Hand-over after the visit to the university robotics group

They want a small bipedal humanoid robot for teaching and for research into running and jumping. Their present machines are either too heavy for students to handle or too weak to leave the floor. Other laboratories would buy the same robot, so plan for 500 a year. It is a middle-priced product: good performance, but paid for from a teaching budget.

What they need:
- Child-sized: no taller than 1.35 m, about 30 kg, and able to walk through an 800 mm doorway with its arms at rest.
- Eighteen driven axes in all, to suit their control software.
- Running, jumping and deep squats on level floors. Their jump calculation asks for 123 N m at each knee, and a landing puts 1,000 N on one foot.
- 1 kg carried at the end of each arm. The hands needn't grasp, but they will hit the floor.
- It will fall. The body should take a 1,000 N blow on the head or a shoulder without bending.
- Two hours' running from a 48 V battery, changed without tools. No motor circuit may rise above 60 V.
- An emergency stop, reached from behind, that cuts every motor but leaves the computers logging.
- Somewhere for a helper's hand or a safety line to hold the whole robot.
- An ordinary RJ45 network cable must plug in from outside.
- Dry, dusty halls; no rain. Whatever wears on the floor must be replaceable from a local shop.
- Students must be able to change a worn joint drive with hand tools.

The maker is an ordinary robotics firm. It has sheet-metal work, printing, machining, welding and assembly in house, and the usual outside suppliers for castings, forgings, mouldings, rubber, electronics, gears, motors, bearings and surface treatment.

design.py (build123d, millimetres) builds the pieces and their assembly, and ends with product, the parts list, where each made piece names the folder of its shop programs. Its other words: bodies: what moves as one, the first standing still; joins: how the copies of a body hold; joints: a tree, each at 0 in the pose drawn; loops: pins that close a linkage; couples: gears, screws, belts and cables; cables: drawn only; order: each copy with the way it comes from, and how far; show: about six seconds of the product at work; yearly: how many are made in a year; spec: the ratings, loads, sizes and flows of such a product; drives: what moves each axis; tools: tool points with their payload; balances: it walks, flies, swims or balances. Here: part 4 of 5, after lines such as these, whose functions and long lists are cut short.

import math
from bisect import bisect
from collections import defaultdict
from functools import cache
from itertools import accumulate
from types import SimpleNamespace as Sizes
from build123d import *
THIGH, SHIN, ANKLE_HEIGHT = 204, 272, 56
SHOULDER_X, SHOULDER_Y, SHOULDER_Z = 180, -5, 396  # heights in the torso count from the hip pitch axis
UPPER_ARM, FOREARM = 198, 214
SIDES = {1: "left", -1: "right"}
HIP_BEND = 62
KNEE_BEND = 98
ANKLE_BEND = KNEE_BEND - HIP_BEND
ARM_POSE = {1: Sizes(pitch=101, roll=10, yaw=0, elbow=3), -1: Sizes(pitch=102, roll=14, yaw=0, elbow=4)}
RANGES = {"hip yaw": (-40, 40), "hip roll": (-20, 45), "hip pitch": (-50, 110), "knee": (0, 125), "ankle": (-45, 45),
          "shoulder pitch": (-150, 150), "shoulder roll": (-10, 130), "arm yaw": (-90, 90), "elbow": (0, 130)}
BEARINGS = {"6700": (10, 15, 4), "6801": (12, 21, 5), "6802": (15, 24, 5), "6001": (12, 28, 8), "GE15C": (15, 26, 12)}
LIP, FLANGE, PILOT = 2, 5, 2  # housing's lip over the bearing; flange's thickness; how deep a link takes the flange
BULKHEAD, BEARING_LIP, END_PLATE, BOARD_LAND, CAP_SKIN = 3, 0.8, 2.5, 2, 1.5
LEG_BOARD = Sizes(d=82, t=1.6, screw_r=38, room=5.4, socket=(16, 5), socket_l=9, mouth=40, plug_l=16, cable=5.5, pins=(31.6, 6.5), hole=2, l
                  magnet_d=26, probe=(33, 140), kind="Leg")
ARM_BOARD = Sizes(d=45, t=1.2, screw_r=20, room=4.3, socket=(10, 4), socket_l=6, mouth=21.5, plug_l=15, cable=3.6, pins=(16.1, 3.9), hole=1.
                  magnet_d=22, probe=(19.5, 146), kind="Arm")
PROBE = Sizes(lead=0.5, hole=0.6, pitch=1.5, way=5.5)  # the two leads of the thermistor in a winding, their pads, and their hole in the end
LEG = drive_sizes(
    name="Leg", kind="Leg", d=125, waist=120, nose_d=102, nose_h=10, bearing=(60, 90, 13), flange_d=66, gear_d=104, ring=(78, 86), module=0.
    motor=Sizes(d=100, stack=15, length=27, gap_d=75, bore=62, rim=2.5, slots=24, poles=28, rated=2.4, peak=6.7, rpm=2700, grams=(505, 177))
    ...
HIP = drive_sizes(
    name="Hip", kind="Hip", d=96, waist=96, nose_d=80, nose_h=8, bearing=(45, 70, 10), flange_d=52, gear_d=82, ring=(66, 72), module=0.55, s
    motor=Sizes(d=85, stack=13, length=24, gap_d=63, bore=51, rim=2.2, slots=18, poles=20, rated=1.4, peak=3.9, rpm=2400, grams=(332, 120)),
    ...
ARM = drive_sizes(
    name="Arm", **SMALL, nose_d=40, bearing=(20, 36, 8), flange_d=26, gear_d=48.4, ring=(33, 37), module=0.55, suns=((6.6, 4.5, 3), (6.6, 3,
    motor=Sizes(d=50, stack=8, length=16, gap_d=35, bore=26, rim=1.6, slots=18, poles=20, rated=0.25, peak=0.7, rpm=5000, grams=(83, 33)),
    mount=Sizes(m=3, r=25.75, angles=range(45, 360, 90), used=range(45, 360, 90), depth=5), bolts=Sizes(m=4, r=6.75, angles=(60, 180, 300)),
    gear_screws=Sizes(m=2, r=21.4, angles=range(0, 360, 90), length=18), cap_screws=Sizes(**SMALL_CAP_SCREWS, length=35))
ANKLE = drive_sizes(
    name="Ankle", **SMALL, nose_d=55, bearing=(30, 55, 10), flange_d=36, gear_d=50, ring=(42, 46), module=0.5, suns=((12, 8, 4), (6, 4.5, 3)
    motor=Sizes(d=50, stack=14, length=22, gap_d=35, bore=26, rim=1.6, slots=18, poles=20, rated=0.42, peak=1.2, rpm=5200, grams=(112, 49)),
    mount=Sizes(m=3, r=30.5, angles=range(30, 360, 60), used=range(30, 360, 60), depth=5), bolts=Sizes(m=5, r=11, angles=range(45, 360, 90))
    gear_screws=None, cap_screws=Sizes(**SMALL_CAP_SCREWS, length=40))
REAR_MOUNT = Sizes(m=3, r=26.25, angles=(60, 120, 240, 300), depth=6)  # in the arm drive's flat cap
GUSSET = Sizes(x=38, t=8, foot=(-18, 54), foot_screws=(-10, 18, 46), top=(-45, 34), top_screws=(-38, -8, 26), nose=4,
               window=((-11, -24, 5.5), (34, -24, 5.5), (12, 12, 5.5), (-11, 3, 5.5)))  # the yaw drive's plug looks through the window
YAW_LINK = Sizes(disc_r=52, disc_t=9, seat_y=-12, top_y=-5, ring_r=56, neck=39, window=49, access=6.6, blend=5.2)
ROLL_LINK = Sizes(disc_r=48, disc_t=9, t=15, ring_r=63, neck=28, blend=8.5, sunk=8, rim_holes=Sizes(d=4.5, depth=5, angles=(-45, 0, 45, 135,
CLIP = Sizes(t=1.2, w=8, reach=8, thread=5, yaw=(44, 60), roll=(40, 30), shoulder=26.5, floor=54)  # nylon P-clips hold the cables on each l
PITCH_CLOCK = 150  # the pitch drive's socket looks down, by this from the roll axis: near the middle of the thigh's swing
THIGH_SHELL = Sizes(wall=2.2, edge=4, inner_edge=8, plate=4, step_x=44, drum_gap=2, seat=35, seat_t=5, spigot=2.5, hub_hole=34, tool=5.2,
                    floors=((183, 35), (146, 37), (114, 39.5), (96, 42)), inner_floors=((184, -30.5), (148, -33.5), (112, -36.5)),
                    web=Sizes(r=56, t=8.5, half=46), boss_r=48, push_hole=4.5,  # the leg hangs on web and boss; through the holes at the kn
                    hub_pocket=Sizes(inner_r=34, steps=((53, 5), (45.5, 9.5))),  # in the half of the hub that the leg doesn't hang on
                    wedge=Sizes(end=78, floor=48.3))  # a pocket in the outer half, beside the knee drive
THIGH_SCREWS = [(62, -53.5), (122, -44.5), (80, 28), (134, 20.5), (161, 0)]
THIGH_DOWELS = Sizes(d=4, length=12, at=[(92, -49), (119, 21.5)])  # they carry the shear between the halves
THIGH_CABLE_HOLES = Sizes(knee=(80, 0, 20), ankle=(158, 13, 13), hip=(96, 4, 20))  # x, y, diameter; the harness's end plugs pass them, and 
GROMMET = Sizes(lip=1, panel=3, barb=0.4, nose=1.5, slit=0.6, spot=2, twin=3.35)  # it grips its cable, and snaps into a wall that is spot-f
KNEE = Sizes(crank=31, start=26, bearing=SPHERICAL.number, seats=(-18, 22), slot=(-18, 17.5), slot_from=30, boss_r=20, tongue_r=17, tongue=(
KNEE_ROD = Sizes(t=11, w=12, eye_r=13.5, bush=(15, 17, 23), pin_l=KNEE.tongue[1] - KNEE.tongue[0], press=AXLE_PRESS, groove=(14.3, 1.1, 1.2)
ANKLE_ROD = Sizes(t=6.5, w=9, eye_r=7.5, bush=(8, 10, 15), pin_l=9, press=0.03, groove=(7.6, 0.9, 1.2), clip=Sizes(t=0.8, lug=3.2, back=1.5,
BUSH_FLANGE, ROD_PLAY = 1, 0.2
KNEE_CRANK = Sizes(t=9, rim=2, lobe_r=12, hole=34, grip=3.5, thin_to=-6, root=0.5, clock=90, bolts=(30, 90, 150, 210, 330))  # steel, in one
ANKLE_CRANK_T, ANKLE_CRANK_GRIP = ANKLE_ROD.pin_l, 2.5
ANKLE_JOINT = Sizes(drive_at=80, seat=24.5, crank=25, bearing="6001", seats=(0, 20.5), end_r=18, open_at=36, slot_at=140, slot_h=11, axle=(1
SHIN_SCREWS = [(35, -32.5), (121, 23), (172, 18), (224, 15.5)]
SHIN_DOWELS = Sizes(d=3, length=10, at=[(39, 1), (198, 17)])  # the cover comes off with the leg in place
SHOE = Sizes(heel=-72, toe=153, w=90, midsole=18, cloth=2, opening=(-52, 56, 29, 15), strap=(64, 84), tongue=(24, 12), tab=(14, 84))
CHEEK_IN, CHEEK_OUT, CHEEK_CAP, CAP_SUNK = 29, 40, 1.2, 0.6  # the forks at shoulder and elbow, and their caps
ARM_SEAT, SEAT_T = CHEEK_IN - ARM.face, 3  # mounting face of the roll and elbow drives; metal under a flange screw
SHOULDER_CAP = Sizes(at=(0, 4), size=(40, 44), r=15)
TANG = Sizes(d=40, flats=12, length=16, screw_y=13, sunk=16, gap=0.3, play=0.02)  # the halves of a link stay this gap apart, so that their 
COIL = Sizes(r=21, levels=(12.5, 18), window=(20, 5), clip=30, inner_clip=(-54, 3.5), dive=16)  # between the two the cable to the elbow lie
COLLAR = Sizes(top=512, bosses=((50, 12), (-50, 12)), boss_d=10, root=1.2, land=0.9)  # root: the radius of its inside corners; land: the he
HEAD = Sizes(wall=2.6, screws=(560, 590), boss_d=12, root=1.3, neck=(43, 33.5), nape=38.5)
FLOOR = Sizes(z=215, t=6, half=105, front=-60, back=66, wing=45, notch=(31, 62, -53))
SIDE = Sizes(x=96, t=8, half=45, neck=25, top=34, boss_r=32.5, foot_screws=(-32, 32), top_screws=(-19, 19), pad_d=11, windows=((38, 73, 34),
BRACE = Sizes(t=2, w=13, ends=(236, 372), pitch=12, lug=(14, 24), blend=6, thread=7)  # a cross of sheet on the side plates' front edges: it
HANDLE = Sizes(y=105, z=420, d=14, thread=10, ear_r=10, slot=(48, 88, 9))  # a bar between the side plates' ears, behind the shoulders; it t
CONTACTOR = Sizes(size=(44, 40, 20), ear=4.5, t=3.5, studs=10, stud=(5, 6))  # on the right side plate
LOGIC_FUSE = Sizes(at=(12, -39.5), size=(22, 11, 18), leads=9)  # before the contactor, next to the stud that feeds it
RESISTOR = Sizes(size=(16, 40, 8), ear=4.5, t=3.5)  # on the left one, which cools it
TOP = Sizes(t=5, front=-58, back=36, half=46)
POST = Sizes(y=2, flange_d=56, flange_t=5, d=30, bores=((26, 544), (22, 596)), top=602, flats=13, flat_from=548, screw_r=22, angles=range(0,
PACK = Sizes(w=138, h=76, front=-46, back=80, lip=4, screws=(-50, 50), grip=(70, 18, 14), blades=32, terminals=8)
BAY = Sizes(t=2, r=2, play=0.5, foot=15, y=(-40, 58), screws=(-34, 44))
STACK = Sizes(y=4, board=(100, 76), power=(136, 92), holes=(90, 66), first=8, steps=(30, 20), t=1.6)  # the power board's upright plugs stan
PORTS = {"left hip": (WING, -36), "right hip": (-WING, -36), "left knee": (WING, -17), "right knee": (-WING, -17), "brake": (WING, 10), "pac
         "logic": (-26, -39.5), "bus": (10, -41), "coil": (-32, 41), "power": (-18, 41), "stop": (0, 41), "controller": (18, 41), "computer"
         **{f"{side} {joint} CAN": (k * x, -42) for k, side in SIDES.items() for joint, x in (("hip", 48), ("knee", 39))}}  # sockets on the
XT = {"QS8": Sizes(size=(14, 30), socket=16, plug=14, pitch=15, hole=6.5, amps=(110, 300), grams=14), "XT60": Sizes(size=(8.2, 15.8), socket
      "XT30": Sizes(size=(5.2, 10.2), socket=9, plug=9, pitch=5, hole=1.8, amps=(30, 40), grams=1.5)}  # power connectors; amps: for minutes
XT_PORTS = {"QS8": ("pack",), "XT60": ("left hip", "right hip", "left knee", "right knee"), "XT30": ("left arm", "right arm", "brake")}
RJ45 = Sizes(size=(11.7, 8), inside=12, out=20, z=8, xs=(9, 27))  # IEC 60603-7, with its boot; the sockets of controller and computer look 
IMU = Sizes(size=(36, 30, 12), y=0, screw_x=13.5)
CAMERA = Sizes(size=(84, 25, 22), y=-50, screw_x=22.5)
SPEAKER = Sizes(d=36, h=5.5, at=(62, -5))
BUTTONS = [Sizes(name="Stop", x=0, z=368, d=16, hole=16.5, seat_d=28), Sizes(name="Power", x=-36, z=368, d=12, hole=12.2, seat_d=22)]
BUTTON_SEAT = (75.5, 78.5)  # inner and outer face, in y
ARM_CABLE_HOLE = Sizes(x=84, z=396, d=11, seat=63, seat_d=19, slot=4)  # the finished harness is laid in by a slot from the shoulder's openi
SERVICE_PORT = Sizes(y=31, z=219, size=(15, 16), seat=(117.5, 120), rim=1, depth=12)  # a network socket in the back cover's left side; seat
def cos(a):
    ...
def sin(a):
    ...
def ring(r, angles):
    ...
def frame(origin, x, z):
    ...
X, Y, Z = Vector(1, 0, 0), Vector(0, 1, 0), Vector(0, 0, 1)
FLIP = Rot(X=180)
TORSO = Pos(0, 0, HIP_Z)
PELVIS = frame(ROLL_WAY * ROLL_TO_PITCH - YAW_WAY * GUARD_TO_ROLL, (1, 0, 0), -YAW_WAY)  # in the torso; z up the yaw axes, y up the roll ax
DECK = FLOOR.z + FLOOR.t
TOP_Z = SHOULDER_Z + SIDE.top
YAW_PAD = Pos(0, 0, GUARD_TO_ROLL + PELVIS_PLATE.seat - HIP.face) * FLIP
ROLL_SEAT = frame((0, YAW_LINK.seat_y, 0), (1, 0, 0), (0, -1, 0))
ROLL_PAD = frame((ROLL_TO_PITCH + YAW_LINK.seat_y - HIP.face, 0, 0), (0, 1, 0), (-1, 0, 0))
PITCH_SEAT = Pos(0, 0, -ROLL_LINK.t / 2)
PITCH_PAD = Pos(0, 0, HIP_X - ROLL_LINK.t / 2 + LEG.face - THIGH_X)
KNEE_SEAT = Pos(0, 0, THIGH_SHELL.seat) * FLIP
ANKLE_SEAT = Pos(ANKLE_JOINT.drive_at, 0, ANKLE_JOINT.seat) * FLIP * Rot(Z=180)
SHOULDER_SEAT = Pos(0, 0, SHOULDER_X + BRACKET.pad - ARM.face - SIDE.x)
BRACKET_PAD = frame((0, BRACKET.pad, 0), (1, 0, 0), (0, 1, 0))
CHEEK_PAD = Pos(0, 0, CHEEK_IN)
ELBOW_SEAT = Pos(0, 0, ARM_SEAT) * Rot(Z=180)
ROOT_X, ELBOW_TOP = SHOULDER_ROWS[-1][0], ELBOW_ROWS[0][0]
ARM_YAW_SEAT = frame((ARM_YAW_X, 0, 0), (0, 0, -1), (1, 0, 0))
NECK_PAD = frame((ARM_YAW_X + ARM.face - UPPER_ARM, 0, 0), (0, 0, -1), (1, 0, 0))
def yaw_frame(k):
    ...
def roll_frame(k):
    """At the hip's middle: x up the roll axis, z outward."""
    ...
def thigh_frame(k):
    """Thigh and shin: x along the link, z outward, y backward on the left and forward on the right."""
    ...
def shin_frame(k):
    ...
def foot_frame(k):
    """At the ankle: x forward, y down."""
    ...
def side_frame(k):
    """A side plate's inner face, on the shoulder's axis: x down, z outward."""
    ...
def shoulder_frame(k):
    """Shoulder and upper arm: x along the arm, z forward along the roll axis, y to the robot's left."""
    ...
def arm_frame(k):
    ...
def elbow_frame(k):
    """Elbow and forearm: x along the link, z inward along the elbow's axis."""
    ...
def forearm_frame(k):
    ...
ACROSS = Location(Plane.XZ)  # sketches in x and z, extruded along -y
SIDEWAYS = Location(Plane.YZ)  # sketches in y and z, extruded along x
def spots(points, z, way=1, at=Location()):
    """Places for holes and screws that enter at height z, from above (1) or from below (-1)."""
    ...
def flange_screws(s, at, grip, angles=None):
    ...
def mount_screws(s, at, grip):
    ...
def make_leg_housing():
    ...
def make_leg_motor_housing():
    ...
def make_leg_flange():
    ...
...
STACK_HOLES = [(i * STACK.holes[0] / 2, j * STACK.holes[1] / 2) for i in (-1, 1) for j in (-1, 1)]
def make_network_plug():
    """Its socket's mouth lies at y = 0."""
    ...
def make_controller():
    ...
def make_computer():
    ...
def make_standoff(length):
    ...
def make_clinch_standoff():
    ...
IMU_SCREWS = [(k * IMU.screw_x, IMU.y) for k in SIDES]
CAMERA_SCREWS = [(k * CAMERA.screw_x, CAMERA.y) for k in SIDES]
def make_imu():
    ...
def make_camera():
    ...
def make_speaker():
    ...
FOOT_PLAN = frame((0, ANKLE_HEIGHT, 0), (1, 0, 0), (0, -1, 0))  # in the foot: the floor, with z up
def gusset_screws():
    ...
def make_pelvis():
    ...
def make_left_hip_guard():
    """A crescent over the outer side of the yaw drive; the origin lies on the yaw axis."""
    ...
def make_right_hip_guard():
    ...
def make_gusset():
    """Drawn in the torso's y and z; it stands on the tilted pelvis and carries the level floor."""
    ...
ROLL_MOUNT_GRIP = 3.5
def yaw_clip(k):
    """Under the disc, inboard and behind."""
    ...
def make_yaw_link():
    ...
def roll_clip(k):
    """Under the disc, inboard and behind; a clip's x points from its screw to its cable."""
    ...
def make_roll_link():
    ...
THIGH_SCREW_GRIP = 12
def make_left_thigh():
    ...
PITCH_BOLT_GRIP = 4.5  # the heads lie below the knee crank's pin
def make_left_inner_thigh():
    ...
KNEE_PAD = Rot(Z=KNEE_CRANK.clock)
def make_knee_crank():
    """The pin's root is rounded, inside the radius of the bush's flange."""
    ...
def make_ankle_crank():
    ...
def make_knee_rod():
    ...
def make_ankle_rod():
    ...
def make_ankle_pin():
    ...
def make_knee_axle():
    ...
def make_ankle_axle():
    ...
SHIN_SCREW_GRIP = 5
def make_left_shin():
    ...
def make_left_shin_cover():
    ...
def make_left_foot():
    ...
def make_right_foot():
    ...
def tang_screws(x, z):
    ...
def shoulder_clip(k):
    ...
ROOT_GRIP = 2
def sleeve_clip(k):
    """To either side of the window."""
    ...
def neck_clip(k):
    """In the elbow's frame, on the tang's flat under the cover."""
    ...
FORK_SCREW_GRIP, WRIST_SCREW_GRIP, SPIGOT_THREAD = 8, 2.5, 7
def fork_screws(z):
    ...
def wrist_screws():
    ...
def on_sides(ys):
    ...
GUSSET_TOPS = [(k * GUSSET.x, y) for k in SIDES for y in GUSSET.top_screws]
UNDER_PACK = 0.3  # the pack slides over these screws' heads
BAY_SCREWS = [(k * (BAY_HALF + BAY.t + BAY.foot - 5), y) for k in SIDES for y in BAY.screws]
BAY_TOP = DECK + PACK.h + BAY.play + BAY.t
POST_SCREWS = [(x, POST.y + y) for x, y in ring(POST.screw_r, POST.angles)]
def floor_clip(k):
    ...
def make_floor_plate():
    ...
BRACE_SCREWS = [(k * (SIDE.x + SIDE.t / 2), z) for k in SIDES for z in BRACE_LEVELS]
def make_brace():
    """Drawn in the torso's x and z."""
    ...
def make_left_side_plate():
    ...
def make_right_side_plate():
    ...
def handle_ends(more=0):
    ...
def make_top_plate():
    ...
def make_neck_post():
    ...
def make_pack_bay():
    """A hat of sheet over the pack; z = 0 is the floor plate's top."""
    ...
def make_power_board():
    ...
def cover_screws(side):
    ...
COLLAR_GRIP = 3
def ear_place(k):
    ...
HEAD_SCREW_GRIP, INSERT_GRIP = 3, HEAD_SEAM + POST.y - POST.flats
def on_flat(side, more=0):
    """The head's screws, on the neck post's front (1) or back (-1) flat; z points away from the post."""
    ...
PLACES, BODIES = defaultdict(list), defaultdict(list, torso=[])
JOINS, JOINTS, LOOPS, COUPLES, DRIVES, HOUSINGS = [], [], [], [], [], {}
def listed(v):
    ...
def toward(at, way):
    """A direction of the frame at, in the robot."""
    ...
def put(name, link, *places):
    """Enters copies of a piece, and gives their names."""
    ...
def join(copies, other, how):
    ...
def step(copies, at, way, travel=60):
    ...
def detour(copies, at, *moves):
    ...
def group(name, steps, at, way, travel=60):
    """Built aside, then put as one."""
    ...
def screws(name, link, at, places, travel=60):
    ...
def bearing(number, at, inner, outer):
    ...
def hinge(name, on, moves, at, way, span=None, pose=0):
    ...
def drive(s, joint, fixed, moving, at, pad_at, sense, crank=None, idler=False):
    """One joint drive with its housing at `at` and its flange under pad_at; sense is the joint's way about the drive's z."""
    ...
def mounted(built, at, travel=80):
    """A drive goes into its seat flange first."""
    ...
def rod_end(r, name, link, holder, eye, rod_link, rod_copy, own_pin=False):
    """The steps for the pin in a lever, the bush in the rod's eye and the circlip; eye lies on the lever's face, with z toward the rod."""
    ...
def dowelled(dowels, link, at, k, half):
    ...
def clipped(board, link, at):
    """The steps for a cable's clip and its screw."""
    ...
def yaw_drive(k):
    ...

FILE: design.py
def hip(k):
    side, yaw, roll = SIDES[k], yaw_frame(k), roll_frame(k)
    first, second, thigh = f"{side} yaw link", f"{side} roll link", f"{side} thigh"
    hinge(f"{side} hip roll", first, second, roll, X * -k, "hip roll")
    hinge(f"{side} hip pitch", second, thigh, thigh_frame(k), Z * -k, "hip pitch", HIP_BEND)
    bolts = flange_screws(HIP, YAW_PAD, YAW_LINK.disc_t - PILOT)
    return [
        step(put("Yaw link", first, yaw), yaw, -Z, 30),
        screws("Screw M6x20", first, yaw, [p for p in bolts if p.position.Y > 0]),
        detour(put("Screw M6x20", first, *(yaw * p for p in bolts if p.position.Y < 0)), yaw, Z * -21, Y * -70),  # these go in through the window
        *clipped(LEG_BOARD, first, yaw * yaw_clip(k)),
        *mounted(drive(HIP, f"{side} hip roll", first, second, yaw * ROLL_SEAT * Rot(Z=90 + 90 * k), roll * ROLL_PAD, k), yaw * ROLL_SEAT),
        screws("Screw M4x10", first, yaw, mount_screws(HIP, ROLL_SEAT, ROLL_MOUNT_GRIP)),
        step(put("Roll link", second, roll), roll, -X, 30),
        screws("Screw M6x20", second, roll, flange_screws(HIP, ROLL_PAD, ROLL_LINK.disc_t - PILOT), 30), *clipped(LEG_BOARD, second, roll * roll_clip(k)),
        drive(LEG, f"{side} hip pitch", second, thigh, roll * PITCH_SEAT * Rot(Z=-k * PITCH_CLOCK), thigh_frame(k) * PITCH_PAD, -k),
        detour([f"@{side} hip pitch drive"], roll, Z * -16, X * -150),
        screws("Screw M5x16", second, roll, mount_screws(LEG, PITCH_SEAT, ROLL_LINK.sunk))]


def shin(k):
    """The shin with its ankle drive, rod and foot, and the knee's axle."""
    side, at, foot, a = SIDES[k], shin_frame(k), foot_frame(k), ANKLE_JOINT
    link, sole, crank, rod_link = (f"{side} {name}" for name in ("shin", "foot", "ankle crank", "ankle rod"))
    mirrored = lambda points: [(x, k * y) for x, y in points]
    arm = at * Pos(a.drive_at, 0, a.seat - ANKLE.face) * Rot(Z=-k * (90 + ANKLE_BEND)) * FLIP
    upper = arm * Pos(a.crank, 0, ANKLE_CRANK_T)
    lower = at * Pos(SHIN - a.drive_at, 0, 0) * at.inverse() * upper
    shell, cover_ = put(f"{side.title()} shin", link, at), put(f"{side.title()} shin cover", link, at)
    lever_, plate = put("Ankle crank", crank, arm), put(f"{side.title()} foot", sole, foot)
    bar = put("Ankle rod", rod_link, at * Pos((at.inverse() * upper).position - Z * (ANKLE_ROD.t + BUSH_FLANGE)))
    top, bottom = rod_end(ANKLE_ROD, "Ankle", crank, lever_, upper, rod_link, bar), rod_end(ANKLE_ROD, "Ankle", sole, plate, lower, rod_link, bar)
    axle = join(put("Ankle axle", sole, at * Pos(SHIN, 0, 0)), plate, "press")
    width = BEARINGS[a.bearing][2]
    inboard, outboard = (bearing(a.bearing, at * Pos(SHIN, 0, z), sole, link) for z in (a.seats[0] - width, a.seats[1]))
    join(inboard[0] + outboard[0], axle, "press")
    hinge(f"{side} ankle", link, sole, foot, -Z, "ankle", ANKLE_BEND)
    hinge(crank, link, crank, arm, Z * k)
    hinge(rod_link, crank, rod_link, upper, Z * k)
    LOOPS.append({"between": [rod_link, sole], "at": listed(lower.position), "axis": listed(X)})
    knee_axle = join(put("Knee axle", link, thigh_frame(k) * Pos(THIGH, 0, 0)), shell, "press")
    return [
        {"put": shell}, step(knee_axle, at, -Z), dowelled(SHIN_DOWELS, link, at, k, shell), *mounted(drive(ANKLE, f"{side} ankle", link, crank, at * ANKLE_SEAT, arm, k, crank=crank), at * ANKLE_SEAT),
        screws("Sunk screw M3x8", link, at, mount_screws(ANKLE, ANKLE_SEAT, ANKLE.nose_h)),
        *group(crank, [{"put": lever_}, top.pin], at, -Z), screws("Screw M5x16", crank, arm, flange_screws(ANKLE, Location(), ANKLE_CRANK_GRIP)),
        *group(sole, [{"put": plate}, bottom.pin, step(axle, at, -Z), step(inboard[0] + inboard[1], at, -Z), step(outboard[0] + outboard[1], at, Z),  # they are pressed on by their inner rings
                      step(join(put("Last", sole, foot * FOOT_PLAN), plate, "glue"), foot, -Y, 80), step(join(put("Sole", sole, foot * FOOT_PLAN * Pos(0, 0, SHOE.midsole)), plate, "glue"), foot, Y)], at, -Z),
        *group(rod_link, [{"put": bar}, top.bush, bottom.bush], at, -Z), top.clip, bottom.clip,
        step(cover_, at, -Z), screws("Screw M3x12", link, at, spots(mirrored(SHIN_SCREWS), -SHIN_SCREW_GRIP, -1))], shell


def leg(k):
    side, at = SIDES[k], thigh_frame(k)
    link, lower_leg, crank, rod_link = (f"{side} {name}" for name in ("thigh", "shin", "knee crank", "knee rod"))
    arm = at * Rot(Z=k * (180 + KNEE.start + KNEE_BEND)) * Pos(0, 0, THIGH_SHELL.seat - LEG.face) * FLIP
    upper = arm * Pos(KNEE.crank, 0, KNEE_CRANK.t)
    rod_at = at * Pos((at.inverse() * upper).position - Z * (KNEE_ROD.t + BUSH_FLANGE))
    lower = rod_at * Pos(THIGH, 0, -BUSH_FLANGE)
    shell, inner = put(f"{side.title()} thigh", link, at), put(f"{side.title()} inner thigh", link, at)
    lever_, bar = put("Knee crank", crank, arm), put("Knee rod", rod_link, rod_at)
    hinge(f"{side} knee", link, lower_leg, shin_frame(k), Z * k, "knee", KNEE_BEND)
    hinge(crank, link, crank, arm, Z * -k)
    hinge(rod_link, crank, rod_link, upper, Z * -k)
    LOOPS.append({"between": [rod_link, lower_leg], "at": listed(lower.position), "axis": listed(X)})
    below, shin_shell = shin(k)
    top, bottom = rod_end(KNEE_ROD, "Knee", crank, lever_, upper, rod_link, bar, own_pin=True), rod_end(KNEE_ROD, "Knee", lower_leg, shin_shell, lower, rod_link, bar)
    width = BEARINGS[KNEE.bearing][2]
    inboard, outboard = (bearing(KNEE.bearing, at * Pos(THIGH, 0, z), lower_leg, link) for z in (KNEE.seats[0] - width, KNEE.seats[1]))
    join(inboard[1], inner, "press"), join(outboard[1], shell, "press")
    below += [bottom.pin, *group(rod_link, [{"put": bar}, top.bush, bottom.bush], at, Z), bottom.clip]
    holes, floors = THIGH_CABLE_HOLES, THIGH_SHELL.floors
    lined = [step(join(put(f"{name} {d}", link, at * spots([(x, k * y)], z + way * GROMMET.panel, way)[0]), half, "snap"), at, Z * way, 20)
             for name, (x, y, d), z, way, half in (("Twin grommet", holes.knee, floors[-1][1], 1, shell), ("Grommet", holes.ankle, floors[0][1], 1, shell),
                                                   ("Grommet", holes.hip, THIGH_SHELL.inner_floors[2][1], -1, inner))]
    outer_half = [
        {"put": shell}, dowelled(THIGH_DOWELS, link, at, k, shell),
        *mounted(drive(LEG, f"{side} knee", link, crank, at * KNEE_SEAT, arm * KNEE_PAD, -k, crank=crank), at * KNEE_SEAT),
        screws("Screw M5x12", link, at, mount_screws(LEG, KNEE_SEAT, THIGH_SHELL.seat_t)),
        step(lever_, at, -Z), screws("Button screw M6x16", crank, arm, flange_screws(LEG, KNEE_PAD, KNEE_CRANK.grip, KNEE_CRANK.bolts)),
        step(outboard[0] + outboard[1], at, -Z), *group(lower_leg, below, at, -Z, 120), top.clip]
    plan = foot_frame(k) * FOOT_PLAN
    midsole = put("Shoe sole", f"{side} foot", plan)
    uppers = put("Shoe upper", f"{side} foot", plan)
    return [
        *group(f"{side} inner thigh", [{"put": inner}, step(inboard[0] + inboard[1], at, Z)], at, Z),
        screws("Screw M6x20", link, at, flange_screws(LEG, PITCH_PAD, PITCH_BOLT_GRIP)),
        *group(f"{side} leg", outer_half, at, Z, 120),
        screws("Screw M4x20", link, at, spots([(x, k * y) for x, y in THIGH_SCREWS], -THIGH_SCREW_GRIP, -1), 50), *lined,
        {"put": midsole + uppers, "in_place": "tied"}]  # opened, pulled over the last and laced


def arm(k):
    side, at, upper, elbow, fore = SIDES[k], shoulder_frame(k), arm_frame(k), elbow_frame(k), forearm_frame(k)
    shoulder, link, elbow_link, forearm = (f"{side} {name}" for name in ("shoulder", "upper arm", "elbow", "forearm"))
    hinge(f"{side} shoulder pitch", "torso", shoulder, at, -Y, "shoulder pitch", ARM_POSE[k].pitch)
    hinge(f"{side} shoulder roll", shoulder, link, at, Z * k, "shoulder roll", ARM_POSE[k].roll)
    hinge(f"{side} arm yaw", link, elbow_link, elbow, X * k, "arm yaw", ARM_POSE[k].yaw)
    hinge(f"{side} elbow", elbow_link, forearm, elbow, Z * k, "elbow", ARM_POSE[k].elbow)
    at = at * Rot(Z=90 - 90 * k)
    roll_seat = at * Pos(0, 0, ARM_SEAT) * Rot(Z=270 - 45 * k)
    yaw_at = upper * ARM_YAW_SEAT
    root = yaw_at * Pos(0, 0, ARM.back) * FLIP
    fork, far_fork = put(f"{side.title()} shoulder fork", link, upper), put(f"{side.title()} shoulder cover", link, upper)
    caps = [upper * Pos(SHOULDER_CAP.at[0], k * SHOULDER_CAP.at[1], 0) * turn * Pos(0, 0, CHEEK_OUT - CAP_SUNK) for turn in (Location(), FLIP)]
    steps = [
        step(put("Shoulder bracket", shoulder, at), at, Y), screws("Button screw M4x16", shoulder, at, flange_screws(ARM, BRACKET_PAD, SEAT_T)),
        *mounted(drive(ARM, f"{side} shoulder roll", shoulder, link, roll_seat, upper * CHEEK_PAD, k, idler=True), at),
        screws("Sunk screw M3x8", shoulder, roll_seat, mount_screws(ARM, Location(), ARM.nose_h)),
        step(fork, upper, Z), screws("Screw M4x16", link, upper, flange_screws(ARM, CHEEK_PAD, SEAT_T)),
        *group(link, [
            drive(ARM, f"{side} arm yaw", link, elbow_link, yaw_at, elbow * NECK_PAD, k), {"put": [f"@{side} arm yaw drive"]},
            step(put("Arm root", link, root), root, Z), screws("Screw M3x8", link, root, spots(ring(REAR_MOUNT.r, REAR_MOUNT.angles), ROOT_GRIP)),
            step(put("Arm sleeve", link, yaw_at), yaw_at, Z), screws("Screw M3x8", link, yaw_at, mount_screws(ARM, Location(), ARM.nose_h)), *clipped(ARM_BOARD, link, yaw_at * sleeve_clip(k)),
            step(put("Elbow neck", elbow_link, elbow * NECK_PAD), yaw_at, Z), screws("Screw M4x16", elbow_link, elbow, flange_screws(ARM, NECK_PAD, SEAT_T)),
            *clipped(ARM_BOARD, elbow_link, elbow * neck_clip(k))], upper, -Z),
        step(far_fork, upper, -Z),  # the far cheek of a fork slides over the bearing on the drive's stub
        screws("Screw M4x35", link, upper, tang_screws(ROOT_X - TANG.length / 2, -TANG.sunk)), *clipped(ARM_BOARD, link, upper * shoulder_clip(k)),
        *(step(join(put("Shoulder cap", link, place), shell, "glue"), place, Z, 20) for place, shell in zip(caps, (fork, far_fork))),  # all cheek caps sit on tape that peels off
        *group(elbow_link, [
            {"put": put("Elbow housing", elbow_link, elbow)}, *mounted(drive(ARM, f"{side} elbow", elbow_link, forearm, elbow * ELBOW_SEAT, fore * CHEEK_PAD, k, idler=True), elbow),
            screws("Sunk screw M3x8", elbow_link, elbow, mount_screws(ARM, ELBOW_SEAT, ARM.nose_h))], elbow, Z, 80),
        step(put("Elbow cover", elbow_link, elbow), elbow, -Z),
        screws("Screw M4x35", elbow_link, elbow, tang_screws(ELBOW_TOP + TANG.length / 2, -TANG.sunk)),
        step(put("Inner fork", forearm, fore), fore, Z), screws("Screw M4x16", forearm, fore, flange_screws(ARM, CHEEK_PAD, SEAT_T))]
    outer_fork, along = put("Outer fork", forearm, fore), fore * frame((0, 0, 0), Z, X)
    stick = put("Forearm", forearm, along)
    return steps + [
        step(outer_fork, fore, -Z), screws("Screw M3x16", forearm, fore, fork_screws(FORK_SCREW_GRIP)),
        step(join(put("Elbow cap", forearm, fore * FLIP * Pos(0, 0, CHEEK_OUT - CAP_SUNK)), outer_fork, "glue"), fore, -Z, 20),
        step(stick, fore, X), *(screws("Screw M3x8", forearm, along, [place], 30) for place in wrist_screws()),
        step(join(put("Ferrule", forearm, along * Pos(0, 0, FOREARM) * FLIP), stick, "press"), fore, X)]


def side_bar(k):
    """On a side plate's inner face, between its windows: x down, z inward."""
    return side_frame(k) * Pos(SIDE.bar_screws[0], 0, 0) * FLIP


LOGIC_FUSE_AT = side_bar(-1) * Pos(*LOGIC_FUSE.at)


def side_plate(k):
    side, at = SIDES[k], side_frame(k) * SHOULDER_SEAT
    pad_at = shoulder_frame(k) * Rot(Z=90 - 90 * k) * BRACKET_PAD
    plate, bar = put(f"{side.title()} side plate", "torso", side_frame(k)), side_bar(k)
    name, case = ("Brake resistor", RESISTOR) if k > 0 else ("Contactor", CONTACTOR)
    unit = put(name, "torso", bar)
    return group(f"{side} side plate", [
        {"put": plate}, *mounted(drive(ARM, f"{side} shoulder pitch", "torso", f"{side} shoulder", at * Rot(Z=90 * k), pad_at, -k), at),
        screws("Sunk screw M3x8", "torso", at, mount_screws(ARM, Location(), ARM.nose_h)),
        step(unit, bar, Z, 30), screws("Screw M3x8", "torso", bar, bar_screws(case.t), 30),
        *([step(join(put("Logic fuse", "torso", LOGIC_FUSE_AT), plate, "glue"), bar, Z, 30)] if case is CONTACTOR else [])], TORSO, Z)  # by its adhesive foot


POWER_Z = BAY_TOP - BAY.t + STACK.first
CONTROLLER_Z = POWER_Z + STACK.t + STACK.steps[0]
COMPUTER_Z = CONTROLLER_Z + STACK.t + STACK.steps[1]


def torso():
    at, stack = TORSO, TORSO * Pos(0, STACK.y, 0)
    fix = lambda name, place=TORSO: put(name, "torso", place)
    posts = lambda name, z: put(name, "torso", *(stack * p for p in spots(STACK_HOLES, z)))
    floor, bay, top = fix("Floor plate"), fix("Pack bay", at * Pos(0, 0, DECK)), fix("Top plate")
    board, sockets, plugs, network = fix("Power board", stack * Pos(0, 0, POWER_Z)), [], [], []
    for kind, names in XT_PORTS.items():
        for place in (stack * Pos(*PORTS[name], POWER_Z + STACK.t) for name in names):
            sockets += join(fix(f"{kind} socket", place), board, "solder")
            plugs += join(fix(f"{kind} plug", place), sockets[-1:], "press")  # its sprung contacts hold it
    controller, computer = fix("Motion controller", stack * Pos(0, 0, CONTROLLER_Z)), fix("Computer", stack * Pos(0, 0, COMPUTER_Z))
    for x, z, unit in ((RJ45.xs[0], CONTROLLER_Z, controller), *((x, COMPUTER_Z, computer) for x in RJ45.xs)):
        network += join(fix("Network plug", stack * Pos(x, -STACK.board[1] / 2, z)), unit, "press")  # it latches
    brace = at * ACROSS * Pos(0, 0, SIDE.half - SHOULDER_Y)
    return [
        {"put": fix("Pelvis", at * PELVIS)}, *yaw_drive(1), *yaw_drive(-1),
        *(detour(put("Gusset", "torso", at * Pos(k * GUSSET.x, 0, 0) * SIDEWAYS), at * PELVIS, X * -12 * k, Z * 60) for k in SIDES),  # its window goes over the plug
        screws("Screw M5x20", "torso", at * PELVIS, gusset_screws()),
        *group("frame", [
            {"put": floor}, *(s for k in SIDES for s in clipped(LEG_BOARD, "torso", at * floor_clip(k))), *side_plate(1), *side_plate(-1),
            screws("Screw M4x12", "torso", at, spots(on_sides(SIDE.foot_screws), DECK - 3.5, -1)),
            step(fix("Inertial sensor", at * Pos(0, 0, FLOOR.z)), at, -Z), screws("Screw M3x8", "torso", at, spots(IMU_SCREWS, FLOOR.z - 3, -1))], at, Z),
        screws("Sunk screw M5x14", "torso", at, spots(GUSSET_TOPS, DECK - UNDER_PACK), 250),
        step(fix("Pack socket", at * Pos(0, 0, DECK)), at, Z, 250), screws("Screw M3x10", "torso", at, spots(PACK_SOCKET_SCREWS, DECK + 4)),
        *group("bay", [{"put": bay}, step(join(posts("Clinch standoff", BAY_TOP - BAY.t), bay, "press"), at, -Z, 90)], at, Y, 160),  # clinched
        screws("Screw M3x8", "torso", at, spots(BAY_SCREWS, DECK + BAY.t), 250),
        step(join(fix("Switch thermal pad", stack * Pos(0, 0, BAY_TOP)), bay, "glue"), at, Z, 150),  # by its adhesive side
        *group("power board", [{"put": board}, step(sockets, at, Z, 20)], at, Z, 150), step(posts("Long standoff", POWER_Z + STACK.t), at, Z, 150),
        step(controller, at, Z, 120), step(posts("Short standoff", CONTROLLER_Z + STACK.t), at, Z, 120),
        step(computer, at, Z, 100), screws("Screw M3x6", "torso", stack, spots(STACK_HOLES, COMPUTER_Z + STACK.t), 100), step(plugs, at, Z, 20), step(network, at, -Y, 20),
        *group("top plate", [
            {"put": top}, step(fix("Depth camera", at * Pos(0, 0, TOP_Z)), at, -Z), screws("Sunk screw M3x8", "torso", at, spots(CAMERA_SCREWS, TOP_Z + TOP.t)),
            step(join(fix("Loudspeaker", at * Pos(*SPEAKER.at, TOP_Z)), top, "glue"), at, -Z),
            step(fix("Neck post", at * Pos(0, POST.y, 0)), at, Z), screws("Screw M4x10", "torso", at, spots(POST_SCREWS, TOP_Z + TOP.t + POST.flange_t), 200)], at, Z),
        screws("Sunk screw M4x10", "torso", at, spots(on_sides(SIDE.top_screws), TOP_Z + TOP.t)),
        step(fix("Brace", brace), at, -Y), screws("Button screw M4x8", "torso", brace, spots(BRACE_SCREWS, BRACE.t))]


def covers():
    at = TORSO
    fix = lambda name, place=TORSO: put(name, "torso", place)
    back, buttons = fix("Back cover"), []
    for b in BUTTONS:
        outside, inside = (at * spots([(b.x, b.z)], -y, -1, ACROSS)[0] for y in BUTTON_SEAT[::-1])
        buttons += [step(fix(f"{b.name} button", outside), at, Y), step(fix(f"{b.name} button nut", inside), at, -Y)]
    h = ARM_CABLE_HOLE
    grommets = join(put(f"Grommet {h.d}", "torso", *(at * p for p in spots([(k * h.x, h.z) for k in SIDES], -h.seat - GROMMET.panel, -1, ACROSS))), back, "snap")
    handle = at * Pos(0, HANDLE.y, HANDLE.z) * SIDEWAYS
    collar, face = fix("Collar"), fix("Face")
    inserts = join(put("Insert M4x8", "torso", *(at * p for p in spots([(0, z) for z in HEAD.screws], POST.flats - POST.y, -1, ACROSS))), face, "press")  # set with heat
    return [
        *group("collar", [{"put": collar}, step(join(fix("Camera window"), collar, "glue"), at, -Y, 20)], at, Z, 220),
        screws("Screw M3x8", "torso", at, spots(COLLAR.bosses, TOP_Z + TOP.t + COLLAR_GRIP), 100),
        step(fix("Chest cover"), at, -Y, 90), *group("back cover", [{"put": back}, *buttons, step(grommets, at, Y, 20), step(join(fix("Service socket"), back, "snap"), at, X, 30)], at, Y, 130),
        step(fix("Handle", handle), at, Y), *(screws("Screw M5x16", "torso", handle, [end], 30) for end in handle_ends(SIDE.t)),
        *(screws("Sunk screw M3x10", "torso", at, [p for side in SIDES for p in cover_screws(side) if p.position.X * k > 0], 40) for k in SIDES),
        *group("face", [{"put": face}, step(inserts, at, Y, 40), step(join(fix("Visor"), face, "glue"), at, -Y),
                        step(join(put("Ear", "torso", *(at * ear_place(k) for k in SIDES)), face, "glue"), at, Y)], at, -Y, 120),
        step(fix("Skull"), at, Y, 120), screws("Screw M4x35", "torso", at, on_flat(-1, HEAD_SCREW_GRIP), 100),
        step(fix("Battery pack", at * Pos(0, 0, DECK)), at, Y, 150),
        screws("Thumb screw", "torso", at, pack_screws(FLOOR.back + PACK.lip, DECK - FLOOR.t / 2), 40)]


ORDER = torso() + hip(1) + hip(-1) + leg(1) + leg(-1) + arm(1) + arm(-1) + covers()

# ================================================================ cables
# Rails
#   48 V pack (13S2P, 90 A, 220 A peak, with its own 125 A fuse) -> blade socket -> 10 mm2 leads -> contactor -> QS8 plug -> power board: solid-state switch with soft start, bus capacitors
#     A take-off with both knees, hip pitches and ankles at peak torque and full speed draws 200 A for some tenths of a second.
#   48 V motor rail, switched: harnesses with a power pair and a CAN pair, of one section from end to end, each behind its own fuse.
#     Hip (yaw, roll, pitch): 2.5 mm2, 40 A slow fuse; 29 A rated, 43 A in a take-off, 80 A with all three at their peak.
#     Knee (knee, ankle): the same; 19 A rated, 57 A in a take-off. The two are the ends of one CAN bus. Arm: 10 A fuse.
#     A harness is spliced through in the back of each plug, so that a plug's contacts carry their own drive only.
#     Each drive's own board feeds the three phases (40 A peak in hips and knees, 14 A in ankles and arms), and reads
#     the rotor's and the output's encoder magnet, the winding's thermistor and one at its bridge. There are no brakes:
#     when the rail goes, each leg drive's board shorts its motor's windings, on stored charge.
#     Above 57 V a chopper on the power board puts the 2.2 ohm brake resistor across this rail, through a 10 A fuse: 26 A, 1.5 kW.
#     A timer across the resistor opens the solid-state switch once it has taken 150 J, or 40 W in the mean, and holds it open until the robot is turned off; the controller reads this timer.
#     One contact of the stop button drops the contactor, the other opens the solid-state switch: either cuts all 18 drives, and the computers stay on.
#     The controller reads both contacts and the rail, and has to enable the switch anew after a stop.
#   12 V, 3 A, from the power board's converter, which is fed from the contactor's live stud through a 2 A fuse beside it, and started by the power button:
#     motion controller, computer with its fan, the contactor's coil. The live lead has the only VH plug; coil, stop and power button each have a plug of their own kind.
#   5 V from their USB sockets: inertial sensor (controller); camera and loudspeaker (computer)
# Thin cables in the torso end in plugs, and a harness's last plug holds the CAN pair's 120 ohms
CABLES = []


def on(link, at, *points):
    return [(link, (at * Pos(p)).position, None) for p in points]


def aimed(link, at, point, way):
    """A point where the cable's way is fixed."""
    return [(link, (at * Pos(point)).position, Vector(toward(at, way)))]


def bend(link, at, start, first, last, r):
    """A quarter circle from start, which turns from one way to another."""
    return [p for a in (0, 45, 90) for p in aimed(link, at, Vector(start) + first * r * sin(a) + last * r * (1 - cos(a)), first * cos(a) + last * sin(a))]


def hoop(a, b):
    """A half circle between two upright ends in the torso."""
    start, end = (Vector(p.X, p.Y, max(a[0][1].Z, b[0][1].Z) + 2) for p in (a[0][1], b[0][1]))
    r, way = (end - start).length / 2, (end - start).normalized()
    return a + bend("torso", Location(), start, Z, way, r) + bend("torso", Location(), start + (Z + way) * r, way, -Z, r)[1:] + b


def cable(d, points, finish="black rubber"):
    """Where its way is free, it runs from neighbour to neighbour."""
    ways = [p[2] or (b[1] - p[1]).normalized() + (p[1] - a[1]).normalized() for a, p, b in zip([None, *points], points, [*points[1:], None])]
    CABLES.append({"d": d, "finish": finish, "through": [[link, listed(p), listed(way.normalized())] for (link, p, _), way in zip(points, ways)]})


def plug(joint, pole, way):
    """The cable that comes (-1) and the one that goes on (1) lie side by side in a plug."""
    h = HOUSINGS[joint]
    return aimed(h.link, h.plug, (0, pole * (h.s.board.cable / 2 + 0.6), 0), X * way)


def port(name, way, dy=0):
    """On a plug of the power board."""
    (x, y), tall = PORTS[name], sum(XT[kind].socket + XT[kind].plug for kind, names in XT_PORTS.items() if name in names)
    return aimed("torso", TORSO, (x, STACK.y + y + dy, POWER_Z + STACK.t + tall), Z * way)


def clip(board, link, at, way, second=False):
    return aimed(link, at, (CLIP.reach + second * board.cable, 0, CLIP.t + board.cable / 2), Y * way)


def coil(k):
    """From the sleeve's window round the elbow's neck. It winds and unwinds by a quarter turn, and stays between neck and sleeve."""
    first, last = COIL.levels
    turns = range(-45, -496, -45)
    links = [f"{SIDES[k]} upper arm" if a > turns[-1] / 2 else f"{SIDES[k]} elbow" for a in turns]
    return [p for i, (a, link) in enumerate(zip(turns, links))
            for p in aimed(link, arm_frame(k) * ARM_YAW_SEAT * Rot(Z=k * a), (COIL.r, 0, first + (last - first) * i / (len(turns) - 1)), Y * -k)]


def into_neck_clip(k):
    """The coil's end turns along the arm."""
    link, at, r = f"{SIDES[k]} elbow", elbow_frame(k) * neck_clip(k), 3 * ARM_BOARD.cable
    first, last = X * cos(COIL.dive) - Z * sin(COIL.dive), Y * -k
    mouth = Vector(CLIP.reach, k * CLIP.w / 2, CLIP.t + ARM_BOARD.cable / 2)
    return bend(link, at, mouth - (first + last) * r, first, last, r) + clip(ARM_BOARD, link, at, -k)


for k, side in SIDES.items():
    trunk = lambda *points: on("torso", TORSO, *((k * x, y, z) for x, y, z in points))
    hips = lambda link, *points: on(link, TORSO * PELVIS, *((k * x, y, z) for x, y, z in points))
    limb = lambda name, at, *points: on(f"{side} {name}", at, *((x, k * y, z) for x, y, z in points))
    in_thigh = lambda x, y, z, way: aimed(f"{side} thigh", thigh, (x, k * y, z), way)
    yaw, roll, pitch, knee, ankle, shoulder, lift, turn, elbow = (f"{side} {joint}" for joint in RANGES)
    first, second, upper, thigh, holes, t = f"{side} yaw link", f"{side} roll link", f"{side} upper arm", thigh_frame(k), THIGH_CABLE_HOLES, THIGH_SHELL
    twin = lambda pole, way: in_thigh(holes.knee[0], pole * GROMMET.twin, t.floors[-1][1] + GROMMET.panel / 2, Z * way)
    at_floor, at_yaw, at_roll = ([clip(LEG_BOARD, link, at, k, outer) for outer in (0, 1)] for link, at in (("torso", TORSO * floor_clip(k)), (first, yaw_frame(k) * yaw_clip(k)), (second, roll_frame(k) * roll_clip(k))))
    thick, thin = LEG_BOARD.cable, ARM_BOARD.cable
    cable(thick, port(f"{side} hip", 1) + trunk((48, -44, 357), (31, -63, 348), (36, -62, 273)) + at_floor[1] + trunk((24, -58, 188), (19, -46, 176), (25, -33, 170)) + plug(yaw, k, -1))
    cable(thick, plug(yaw, -k, 1) + hips("torso", (11, 3, -28), (5, -7, -65)) + hips(first, (17, -10, -82), (30, -4, -88)) + at_yaw[0]
          + hips(first, (39, 75, -79), (7, 67, -115)) + plug(roll, k, -1))
    cable(thick, plug(roll, -k, 1) + hips(first, (21, 36, -139), (5, 15, -134)) + limb("roll link", roll_frame(k), (100, 12, -85), (82, 5, -66)) + at_roll[0]
          + limb("roll link", roll_frame(k), (56, -58, -33), (0, -71, -48), (-51, -71, -56), (-62, -51, -60)) + plug(pitch, 0, -1))
    cable(thick, port(f"{side} knee", 1) + trunk((56, -34, 361), (48, -62, 345), (48, -62, 271)) + at_floor[0] + trunk((39, -58, 190), (21, -54, 165)) + hips("torso", (13, -14, -35), (12, -19, -66))
          + hips(first, (18, -14, -87), (29, -1, -94)) + at_yaw[1] + hips(first, (36, 69, -89), (5, 59, -113), (8, 22, -129)) + limb("roll link", roll_frame(k), (106, 11, -78), (86, -4, -64)) + at_roll[1]
          + limb("roll link", roll_frame(k), (56, -62, -39), (0, -74, -54), (-51, -72, -64), (-73, -42, -64)) + limb("thigh", thigh, (90, 60, -82), (108, 26, -72))
          + in_thigh(*holes.hip[:2], t.inner_floors[2][1] - GROMMET.panel / 2, Z) + twin(1, 1) + limb("thigh", thigh, (80, 3, 77)) + plug(knee, k, -1))
    cable(thick, plug(knee, -k, 1) + limb("thigh", thigh, (80, -4, 77)) + twin(-1, -1) + limb("thigh", thigh, (95, 0, 20), (144, 11, 15))
          + in_thigh(*holes.ankle[:2], t.floors[0][1] + GROMMET.panel / 2, Z) + limb("thigh", thigh, (152, -1, 75), (178, -17, 96))
          + limb("shin", shin_frame(k), (-6, 4, 106), (17, -6, 90)) + plug(ankle, 0, -1))  # the loop over the knee is 165 long, of which the straight leg takes 120
    cable(2, hoop(port(f"{side} hip", 1), port(f"{side} hip CAN", -1)))  # each harness's CAN pair branches off at its power plug
    cable(2, port(f"{side} knee", 1) + trunk((72, -19, 348), (67, -38, 339), (58, -44, 323), (44, -40, 318)) + port(f"{side} knee CAN", -1))
    cable(thin, port(f"{side} arm", 1) + trunk((68, 46, 353), (86, 51, 380)) + plug(shoulder, k, -1))
    cable(thin, plug(shoulder, -k, 1) + aimed("torso", TORSO, (k * ARM_CABLE_HOLE.x, ARM_CABLE_HOLE.seat + GROMMET.panel / 2, ARM_CABLE_HOLE.z), Y)
          + trunk((90, 100, 395), (112, 117, 392), (133, 95, 386)) + limb("shoulder", shoulder_frame(k), (-50, -36, -30)) + plug(lift, k, -1))
    cable(thin, plug(lift, -k, 1) + limb("shoulder", shoulder_frame(k), (-41, -35, -36), (-36, -17, -55)) + clip(ARM_BOARD, upper, arm_frame(k) * shoulder_clip(k), -k)
          + limb("upper arm", arm_frame(k), (56, -4, -50)) + plug(turn, k, -1))
    cable(thin, plug(turn, -k, 1) + limb("upper arm", arm_frame(k), (80, 14, -55), (98, 37, -24), (116, 31, -20)) + clip(ARM_BOARD, upper, arm_frame(k) * ARM_YAW_SEAT * sleeve_clip(k), k)
          + limb("upper arm", arm_frame(k), (123, 1, -31)) + coil(k) + limb("elbow", elbow_frame(k), (-69, 24, -8)) + into_neck_clip(k) + plug(elbow, -k, -1))

for h in HOUSINGS.values():  # from the windings through the end plate, in glass-fibre sleeves, to the board: the phases and the thermistor
    s, board = h.s, h.s.board
    pads, probe = s.end - END_PLATE - BOARD_LAND, h.at * Rot(Z=board.probe[1])
    for i in (-1, 0, 1):
        start, end = Vector(-s.coil_r, i * board.lead_pitch, s.end + 1), Vector(-board.lead_r, i * board.lead_pitch, pads)
        cable(board.lead, aimed(h.link, h.at, start, end - start) + aimed(h.link, h.at, end, end - start), "copper")
    for i in SIDES:
        start, end = Vector(s.motor.gap_d / 2 + 1.5, i * PROBE.pitch / 2, s.end + 2), Vector(board.probe[0], i * PROBE.pitch / 2, pads)
        cable(PROBE.lead, aimed(h.link, probe, start, Vector(end.X - start.X, 0, -1)) + aimed(h.link, probe, end, -Z))

inside = lambda *points: on("torso", TORSO, *points)
at_end = lambda point, way: aimed("torso", TORSO, point, way)
blade = lambda k: at_end((k * PACK.terminals, PACK.front - 6, DECK + 14), Z)
stud = lambda k, up, way: aimed("torso", side_bar(-1), (-CONTACTOR.size[0] / 2 - up, k * CONTACTOR.studs, CONTACTOR.size[2] / 2), way)
fuse = lambda end: aimed("torso", LOGIC_FUSE_AT, (end * LOGIC_FUSE.size[0] / 2, 0, LOGIC_FUSE.leads), X)
FRONT, REAR, RED, POLE, HEAVY = STACK.y - STACK.board[1] / 2, STACK.y + STACK.board[1] / 2, "#c0281e plastic", XT["QS8"].pitch / 2, 6.5
jack = lambda i, z, way: at_end((RJ45.xs[i], FRONT - RJ45.out, z + RJ45.z), Y * way)
cable(HEAVY, blade(-1) + inside((-19, -55, 259), (-70, -56, 284), (-85, -58, 327), (-86, -40, 346)) + stud(-1, CONTACTOR.stud[1], Vector(1, 2, 0)), RED)
cable(HEAVY, stud(1, CONTACTOR.stud[1], Vector(-3, -1, -1)) + inside((-80, -10, 375), (-63, 2, 390), (-51, 21, 378)) + port("pack", -1, POLE), RED)
cable(HEAVY, blade(1) + inside((-8, -54, 263), (-58, -57, 290), (-79, -54, 335), (-70, -20, 367)) + port("pack", -1, -POLE))
cable(2, stud(-1, CONTACTOR.stud[1] / 2, Vector(0, -3, -1)) + inside((-93, -37, 335), (-88, -43, 325)) + fuse(-1), RED)
cable(2, fuse(1) + inside((-82, -47, 284), (-72, -52, 287), (-60, -47, 309), (-33, -40, 319)) + port("logic", -1), RED)
cable(2, aimed("torso", side_bar(-1), (0, CONTACTOR.size[1] / 2, CONTACTOR.size[2] / 2), Y) + inside((-76, 46, 316), (-50, 53, 320), (-36, 48, 317)) + port("coil", -1))
cable(ARM_BOARD.cable, hoop(aimed("torso", side_bar(1), (-RESISTOR.size[0] / 2, 0, RESISTOR.size[2] / 2), -X), port("brake", -1)))
for b, d in zip(BUTTONS, (3, 2)):
    end = BUTTON_SEAT[1] - (26 if b.name == "Stop" else 14)
    cable(d, at_end((b.x, end + 2, b.z - b.d / 2 + 1), -Z) + inside((PORTS[b.name.lower()][0], REAR + 7, POWER_Z + 26)) + port(b.name.lower(), -1))
for name, z in (("controller", CONTROLLER_Z), ("computer", COMPUTER_Z)):
    x = PORTS[name][0]
    cable(2, port(name, 1) + inside((x, REAR + 10, z - 6)) + at_end((x, REAR, z + STACK.t + 1.5), -Y))
cable(3, port("bus", 1) + inside((6, -39, 320), (-2, -45, 333), (-7, -42, 342)) + at_end((-RJ45.xs[0], FRONT, CONTROLLER_Z + RJ45.z), Y))  # CAN, and the signals of stop circuit and brake
cable(3, jack(0, CONTROLLER_Z, -1) + at_end((RJ45.xs[0], FRONT - RJ45.out - (COMPUTER_Z - CONTROLLER_Z) / 2, (CONTROLLER_Z + COMPUTER_Z) / 2 + RJ45.z), Z) + jack(0, COMPUTER_Z, 1))  # network
cable(3, at_end((SERVICE_PORT.seat[1] - SERVICE_PORT.depth + 2, SERVICE_PORT.y + SERVICE_PORT.size[0] / 2, SERVICE_PORT.z), Y)
      + inside((101, 56, 236), (79, 62, 309), (52, 54, 372), (37, 10, 388), (27, -60, 392), (27, -66, 376)) + jack(1, COMPUTER_Z, 1))
cable(3, at_end((0, IMU.y - IMU.size[1] / 2, FLOOR.z - 7), -Y) + inside((0, -41, 192), (1, -58, 198), (-2, -63, 225), (-19, -62, 320), (-26, -48, 343)) + at_end((-RJ45.xs[1], FRONT, CONTROLLER_Z + RJ45.z), Y))
cable(3, at_end((-14, CAMERA.y, TOP_Z - CAMERA.size[2] + 4), -Z) + inside((-11, -48, 376)) + at_end((-RJ45.xs[0], FRONT, COMPUTER_Z + RJ45.z), Y))
for lead, finish in ((-1, "black rubber"), (1, "red plastic")):
    cable(1.2, at_end((SPEAKER.at[0], SPEAKER.at[1] + lead, TOP_Z - SPEAKER.h), -Z) + inside((56, lead, COMPUTER_Z + 30)) + at_end((42, 8 + lead, COMPUTER_Z + STACK.t), -Z), finish)


if __name__ == "__main__":
    assembly = Compound(children=[
        *[place * part for part in [make_floor_plate()] for place in PLACES["Floor plate"]],  # Floor plate
        *[place * part for part in [make_pack_bay()] for place in PLACES["Pack bay"]],  # Pack bay
        *[place * part for part in [make_top_plate()] for place in PLACES["Top plate"]],  # Top plate
        *[place * part for part in [make_brace()] for place in PLACES["Brace"]],  # Brace
        *[place * part for part in [make_network_plug()] for place in PLACES["Network plug"]],  # Network plug
        *[place * part for part in [make_xt_socket(XT["QS8"])] for place in PLACES["QS8 socket"]],  # QS8 socket
        *[place * part for part in [make_xt_plug(XT["QS8"])] for place in PLACES["QS8 plug"]],  # QS8 plug
        *[place * part for part in [make_power_board()] for place in PLACES["Power board"]],  # Power board
        *[place * part for part in [make_switch_pad()] for place in PLACES["Switch thermal pad"]],  # Switch thermal pad
        *[place * part for part in [make_xt_socket(XT["XT60"])] for place in PLACES["XT60 socket"]],  # XT60 socket
        *[place * part for part in [make_xt_plug(XT["XT60"])] for place in PLACES["XT60 plug"]],  # XT60 plug
        *[place * part for part in [make_xt_socket(XT["XT30"])] for place in PLACES["XT30 socket"]],  # XT30 socket
        *[place * part for part in [make_xt_plug(XT["XT30"])] for place in PLACES["XT30 plug"]],  # XT30 plug
        *[place * part for part in [make_pelvis()] for place in PLACES["Pelvis"]],  # Pelvis
        *[place * part for part in [make_hip_housing()] for place in PLACES["Hip housing"]],  # Hip housing
        *[place * part for part in [make_hip_motor_housing()] for place in PLACES["Hip motor housing"]],  # Hip motor housing
        *[place * part for part in [make_roller_ring(HIP, inner=False)] for place in PLACES["Hip output bearing outer ring"]],  # Hip output bearing outer ring
        *[place * part for part in [make_roller_ring(HIP, inner=True)] for place in PLACES["Hip output bearing inner ring"]],  # Hip output bearing inner ring
        *[place * part for part in [make_carrier(HIP)] for place in PLACES["Hip carrier"]],  # Hip carrier
        *[place * part for part in [make_hip_bulkhead()] for place in PLACES["Hip bulkhead"]],  # Hip bulkhead
        *[place * part for part in [make_hip_end_plate()] for place in PLACES["Hip end plate"]],  # Hip end plate
        *[place * part for part in [make_stator(HIP)] for place in PLACES["Hip stator"]],  # Hip stator
        *[place * part for part in [make_hip_rotor_shaft()] for place in PLACES["Hip rotor shaft"]],  # Hip rotor shaft
        *[place * part for part in [make_rotor(HIP)] for place in PLACES["Hip rotor"]],  # Hip rotor
        *[place * part for part in [make_sun(HIP)] for place in PLACES["Hip sun"]],  # Hip sun
        *[place * part for part in [make_leg_driver_board()] for place in PLACES["Leg driver board"]],  # Leg driver board
        *[place * part for part in [make_socket(LEG_BOARD)] for place in PLACES["Leg socket"]],  # Leg socket
        *[place * part for part in [make_hip_drive_cap()] for place in PLACES["Hip drive cap"]],  # Hip drive cap
        *[place * part for part in [make_hip_flange()] for place in PLACES["Hip flange"]],  # Hip flange
        *[place * part for part in [make_ring_gear(HIP)] for place in PLACES["Hip ring gear"]],  # Hip ring gear
        *[place * part for part in [make_wave_washer(LEG.rotor_bearing)] for place in PLACES["Leg wave washer"]],  # Leg wave washer
        *[place * part for part in [make_ring_magnet(HIP)] for place in PLACES["Hip ring magnet"]],  # Hip ring magnet
        *[place * part for part in [make_stem_magnet(HIP)] for place in PLACES["Hip stem magnet"]],  # Hip stem magnet
        *[place * part for part in [make_light_pipe()] for place in PLACES["Light pipe"]],  # Light pipe
        *[place * part for part in [make_plug(LEG_BOARD)] for place in PLACES["Leg plug"]],  # Leg plug
        *[place * part for part in [make_left_hip_guard()] for place in PLACES["Left hip guard"]],  # Left hip guard
        *[place * part for part in [make_right_hip_guard()] for place in PLACES["Right hip guard"]],  # Right hip guard
        *[place * part for part in [make_gusset()] for place in PLACES["Gusset"]],  # Gusset
        *[place * part for part in [make_clip(LEG_BOARD.cable, 2)] for place in PLACES["Leg cable clip"]],  # Leg cable clip
        *[place * part for part in [make_left_side_plate()] for place in PLACES["Left side plate"]],  # Left side plate
        *[place * part for part in [make_arm_housing()] for place in PLACES["Arm housing"]],  # Arm housing
        *[place * part for part in [make_arm_motor_housing()] for place in PLACES["Arm motor housing"]],  # Arm motor housing
        *[place * part for part in [make_roller_ring(ARM, inner=False)] for place in PLACES["Arm output bearing outer ring"]],  # Arm output bearing outer ring
        *[place * part for part in [make_roller_ring(ARM, inner=True)] for place in PLACES["Arm output bearing inner ring"]],  # Arm output bearing inner ring
        *[place * part for part in [make_carrier(ARM)] for place in PLACES["Arm carrier"]],  # Arm carrier
        *[place * part for part in [make_arm_bulkhead()] for place in PLACES["Arm bulkhead"]],  # Arm bulkhead
        *[place * part for part in [make_arm_end_plate()] for place in PLACES["Arm end plate"]],  # Arm end plate
        *[place * part for part in [make_stator(ARM)] for place in PLACES["Arm stator"]],  # Arm stator
        *[place * part for part in [make_arm_rotor_shaft()] for place in PLACES["Arm rotor shaft"]],  # Arm rotor shaft
        *[place * part for part in [make_rotor(ARM)] for place in PLACES["Arm rotor"]],  # Arm rotor
        *[place * part for part in [make_sun(ARM)] for place in PLACES["Arm sun"]],  # Arm sun
        *[place * part for part in [make_arm_driver_board()] for place in PLACES["Arm driver board"]],  # Arm driver board
        *[place * part for part in [make_bridge_pad()] for place in PLACES["Bridge thermal pad"]],  # Bridge thermal pad
        *[place * part for part in [make_socket(ARM_BOARD)] for place in PLACES["Arm socket"]],  # Arm socket
        *[place * part for part in [make_arm_drive_cap()] for place in PLACES["Arm drive cap"]],  # Arm drive cap
        *[place * part for part in [make_arm_flange()] for place in PLACES["Arm flange"]],  # Arm flange
        *[place * part for part in [make_ring_gear(ARM)] for place in PLACES["Arm ring gear"]],  # Arm ring gear
        *[place * part for part in [make_wave_washer(ARM.rotor_bearing)] for place in PLACES["Arm wave washer"]],  # Arm wave washer
        *[place * part for part in [make_ring_magnet(ARM)] for place in PLACES["Arm ring magnet"]],  # Arm ring magnet
        *[place * part for part in [make_stem_magnet(ARM)] for place in PLACES["Arm stem magnet"]],  # Arm stem magnet
        *[place * part for part in [make_plug(ARM_BOARD)] for place in PLACES["Arm plug"]],  # Arm plug
        *[place * part for part in [make_brake_resistor()] for place in PLACES["Brake resistor"]],  # Brake resistor
        *[place * part for part in [make_right_side_plate()] for place in PLACES["Right side plate"]],  # Right side plate
        *[place * part for part in [make_contactor()] for place in PLACES["Contactor"]],  # Contactor
        *[place * part for part in [make_imu()] for place in PLACES["Inertial sensor"]],  # Inertial sensor
        *[place * part for part in [make_pack_socket()] for place in PLACES["Pack socket"]],  # Pack socket
        *[place * part for part in [make_clinch_standoff()] for place in PLACES["Clinch standoff"]],  # Clinch standoff
        *[place * part for part in [make_standoff(STACK.steps[0])] for place in PLACES["Long standoff"]],  # Long standoff
        *[place * part for part in [make_controller()] for place in PLACES["Motion controller"]],  # Motion controller
        *[place * part for part in [make_standoff(STACK.steps[1])] for place in PLACES["Short standoff"]],  # Short standoff
        *[place * part for part in [make_computer()] for place in PLACES["Computer"]],  # Computer
        *[place * part for part in [make_camera()] for place in PLACES["Depth camera"]],  # Depth camera
        *[place * part for part in [make_speaker()] for place in PLACES["Loudspeaker"]],  # Loudspeaker
        *[place * part for part in [make_neck_post()] for place in PLACES["Neck post"]],  # Neck post
        *[place * part for part in [make_yaw_link()] for place in PLACES["Yaw link"]],  # Yaw link
        *[place * part for part in [make_roll_link()] for place in PLACES["Roll link"]],  # Roll link
        *[place * part for part in [make_leg_housing()] for place in PLACES["Leg housing"]],  # Leg housing
        *[place * part for part in [make_leg_motor_housing()] for place in PLACES["Leg motor housing"]],  # Leg motor housing
        *[place * part for part in [make_roller_ring(LEG, inner=False)] for place in PLACES["Leg output bearing outer ring"]],  # Leg output bearing outer ring
        *[place * part for part in [make_roller_ring(LEG, inner=True)] for place in PLACES["Leg output bearing inner ring"]],  # Leg output bearing inner ring
        *[place * part for part in [make_carrier(LEG)] for place in PLACES["Leg carrier"]],  # Leg carrier
        *[place * part for part in [make_leg_bulkhead()] for place in PLACES["Leg bulkhead"]],  # Leg bulkhead
        *[place * part for part in [make_leg_end_plate()] for place in PLACES["Leg end plate"]],  # Leg end plate
        *[place * part for part in [make_stator(LEG)] for place in PLACES["Leg stator"]],  # Leg stator
        *[place * part for part in [make_leg_rotor_shaft()] for place in PLACES["Leg rotor shaft"]],  # Leg rotor shaft
        *[place * part for part in [make_rotor(LEG)] for place in PLACES["Leg rotor"]],  # Leg rotor
        *[place * part for part in [make_sun(LEG)] for place in PLACES["Leg sun"]],  # Leg sun
        *[place * part for part in [make_leg_drive_cap()] for place in PLACES["Leg drive cap"]],  # Leg drive cap
        *[place * part for part in [make_leg_flange()] for place in PLACES["Leg flange"]],  # Leg flange
        *[place * part for part in [make_ring_gear(LEG)] for place in PLACES["Leg ring gear"]],  # Leg ring gear
        *[place * part for part in [make_ring_magnet(LEG)] for place in PLACES["Leg ring magnet"]],  # Leg ring magnet
        *[place * part for part in [make_stem_magnet(LEG)] for place in PLACES["Leg stem magnet"]],  # Leg stem magnet
        *[place * part for part in [make_left_thigh()] for place in PLACES["Left thigh"]],  # Left thigh
        *[place * part for part in [make_left_inner_thigh()] for place in PLACES["Left inner thigh"]],  # Left inner thigh
        *[place * part for part in [make_knee_crank()] for place in PLACES["Knee crank"]],  # Knee crank
        *[place * part for part in [make_knee_rod()] for place in PLACES["Knee rod"]],  # Knee rod
        *[place * part for part in [make_left_shin()] for place in PLACES["Left shin"]],  # Left shin
        *[place * part for part in [make_left_shin_cover()] for place in PLACES["Left shin cover"]],  # Left shin cover
        *[place * part for part in [make_ankle_crank()] for place in PLACES["Ankle crank"]],  # Ankle crank
        *[place * part for part in [make_left_foot()] for place in PLACES["Left foot"]],  # Left foot
        *[place * part for part in [make_right_foot()] for place in PLACES["Right foot"]],  # Right foot
        *[place * part for part in [make_ankle_rod()] for place in PLACES["Ankle rod"]],  # Ankle rod
        *[place * part for part in [make_ankle_pin()] for place in PLACES["Ankle pin"]],  # Ankle pin
        *[place * part for part in [make_bush(ANKLE_ROD)] for place in PLACES["Ankle bush"]],  # Ankle bush
        *[place * part for part in [make_circlip(ANKLE_ROD)] for place in PLACES["Ankle circlip"]],  # Ankle circlip
        *[place * part for part in [make_ankle_axle()] for place in PLACES["Ankle axle"]],  # Ankle axle
        *[place * part for part in [make_knee_axle()] for place in PLACES["Knee axle"]],  # Knee axle
        *[place * part for part in [make_dowel(SHIN_DOWELS)] for place in PLACES["Dowel 3x10"]],  # Dowel 3x10
        *[place * part for part in [make_ankle_housing()] for place in PLACES["Ankle housing"]],  # Ankle housing
        *[place * part for part in [make_ankle_motor_housing()] for place in PLACES["Ankle motor housing"]],  # Ankle motor housing
        *[place * part for part in [make_roller_ring(ANKLE, inner=False)] for place in PLACES["Ankle output bearing outer ring"]],  # Ankle output bearing outer ring
        *[place * part for part in [make_roller_ring(ANKLE, inner=True)] for place in PLACES["Ankle output bearing inner ring"]],  # Ankle output bearing inner ring
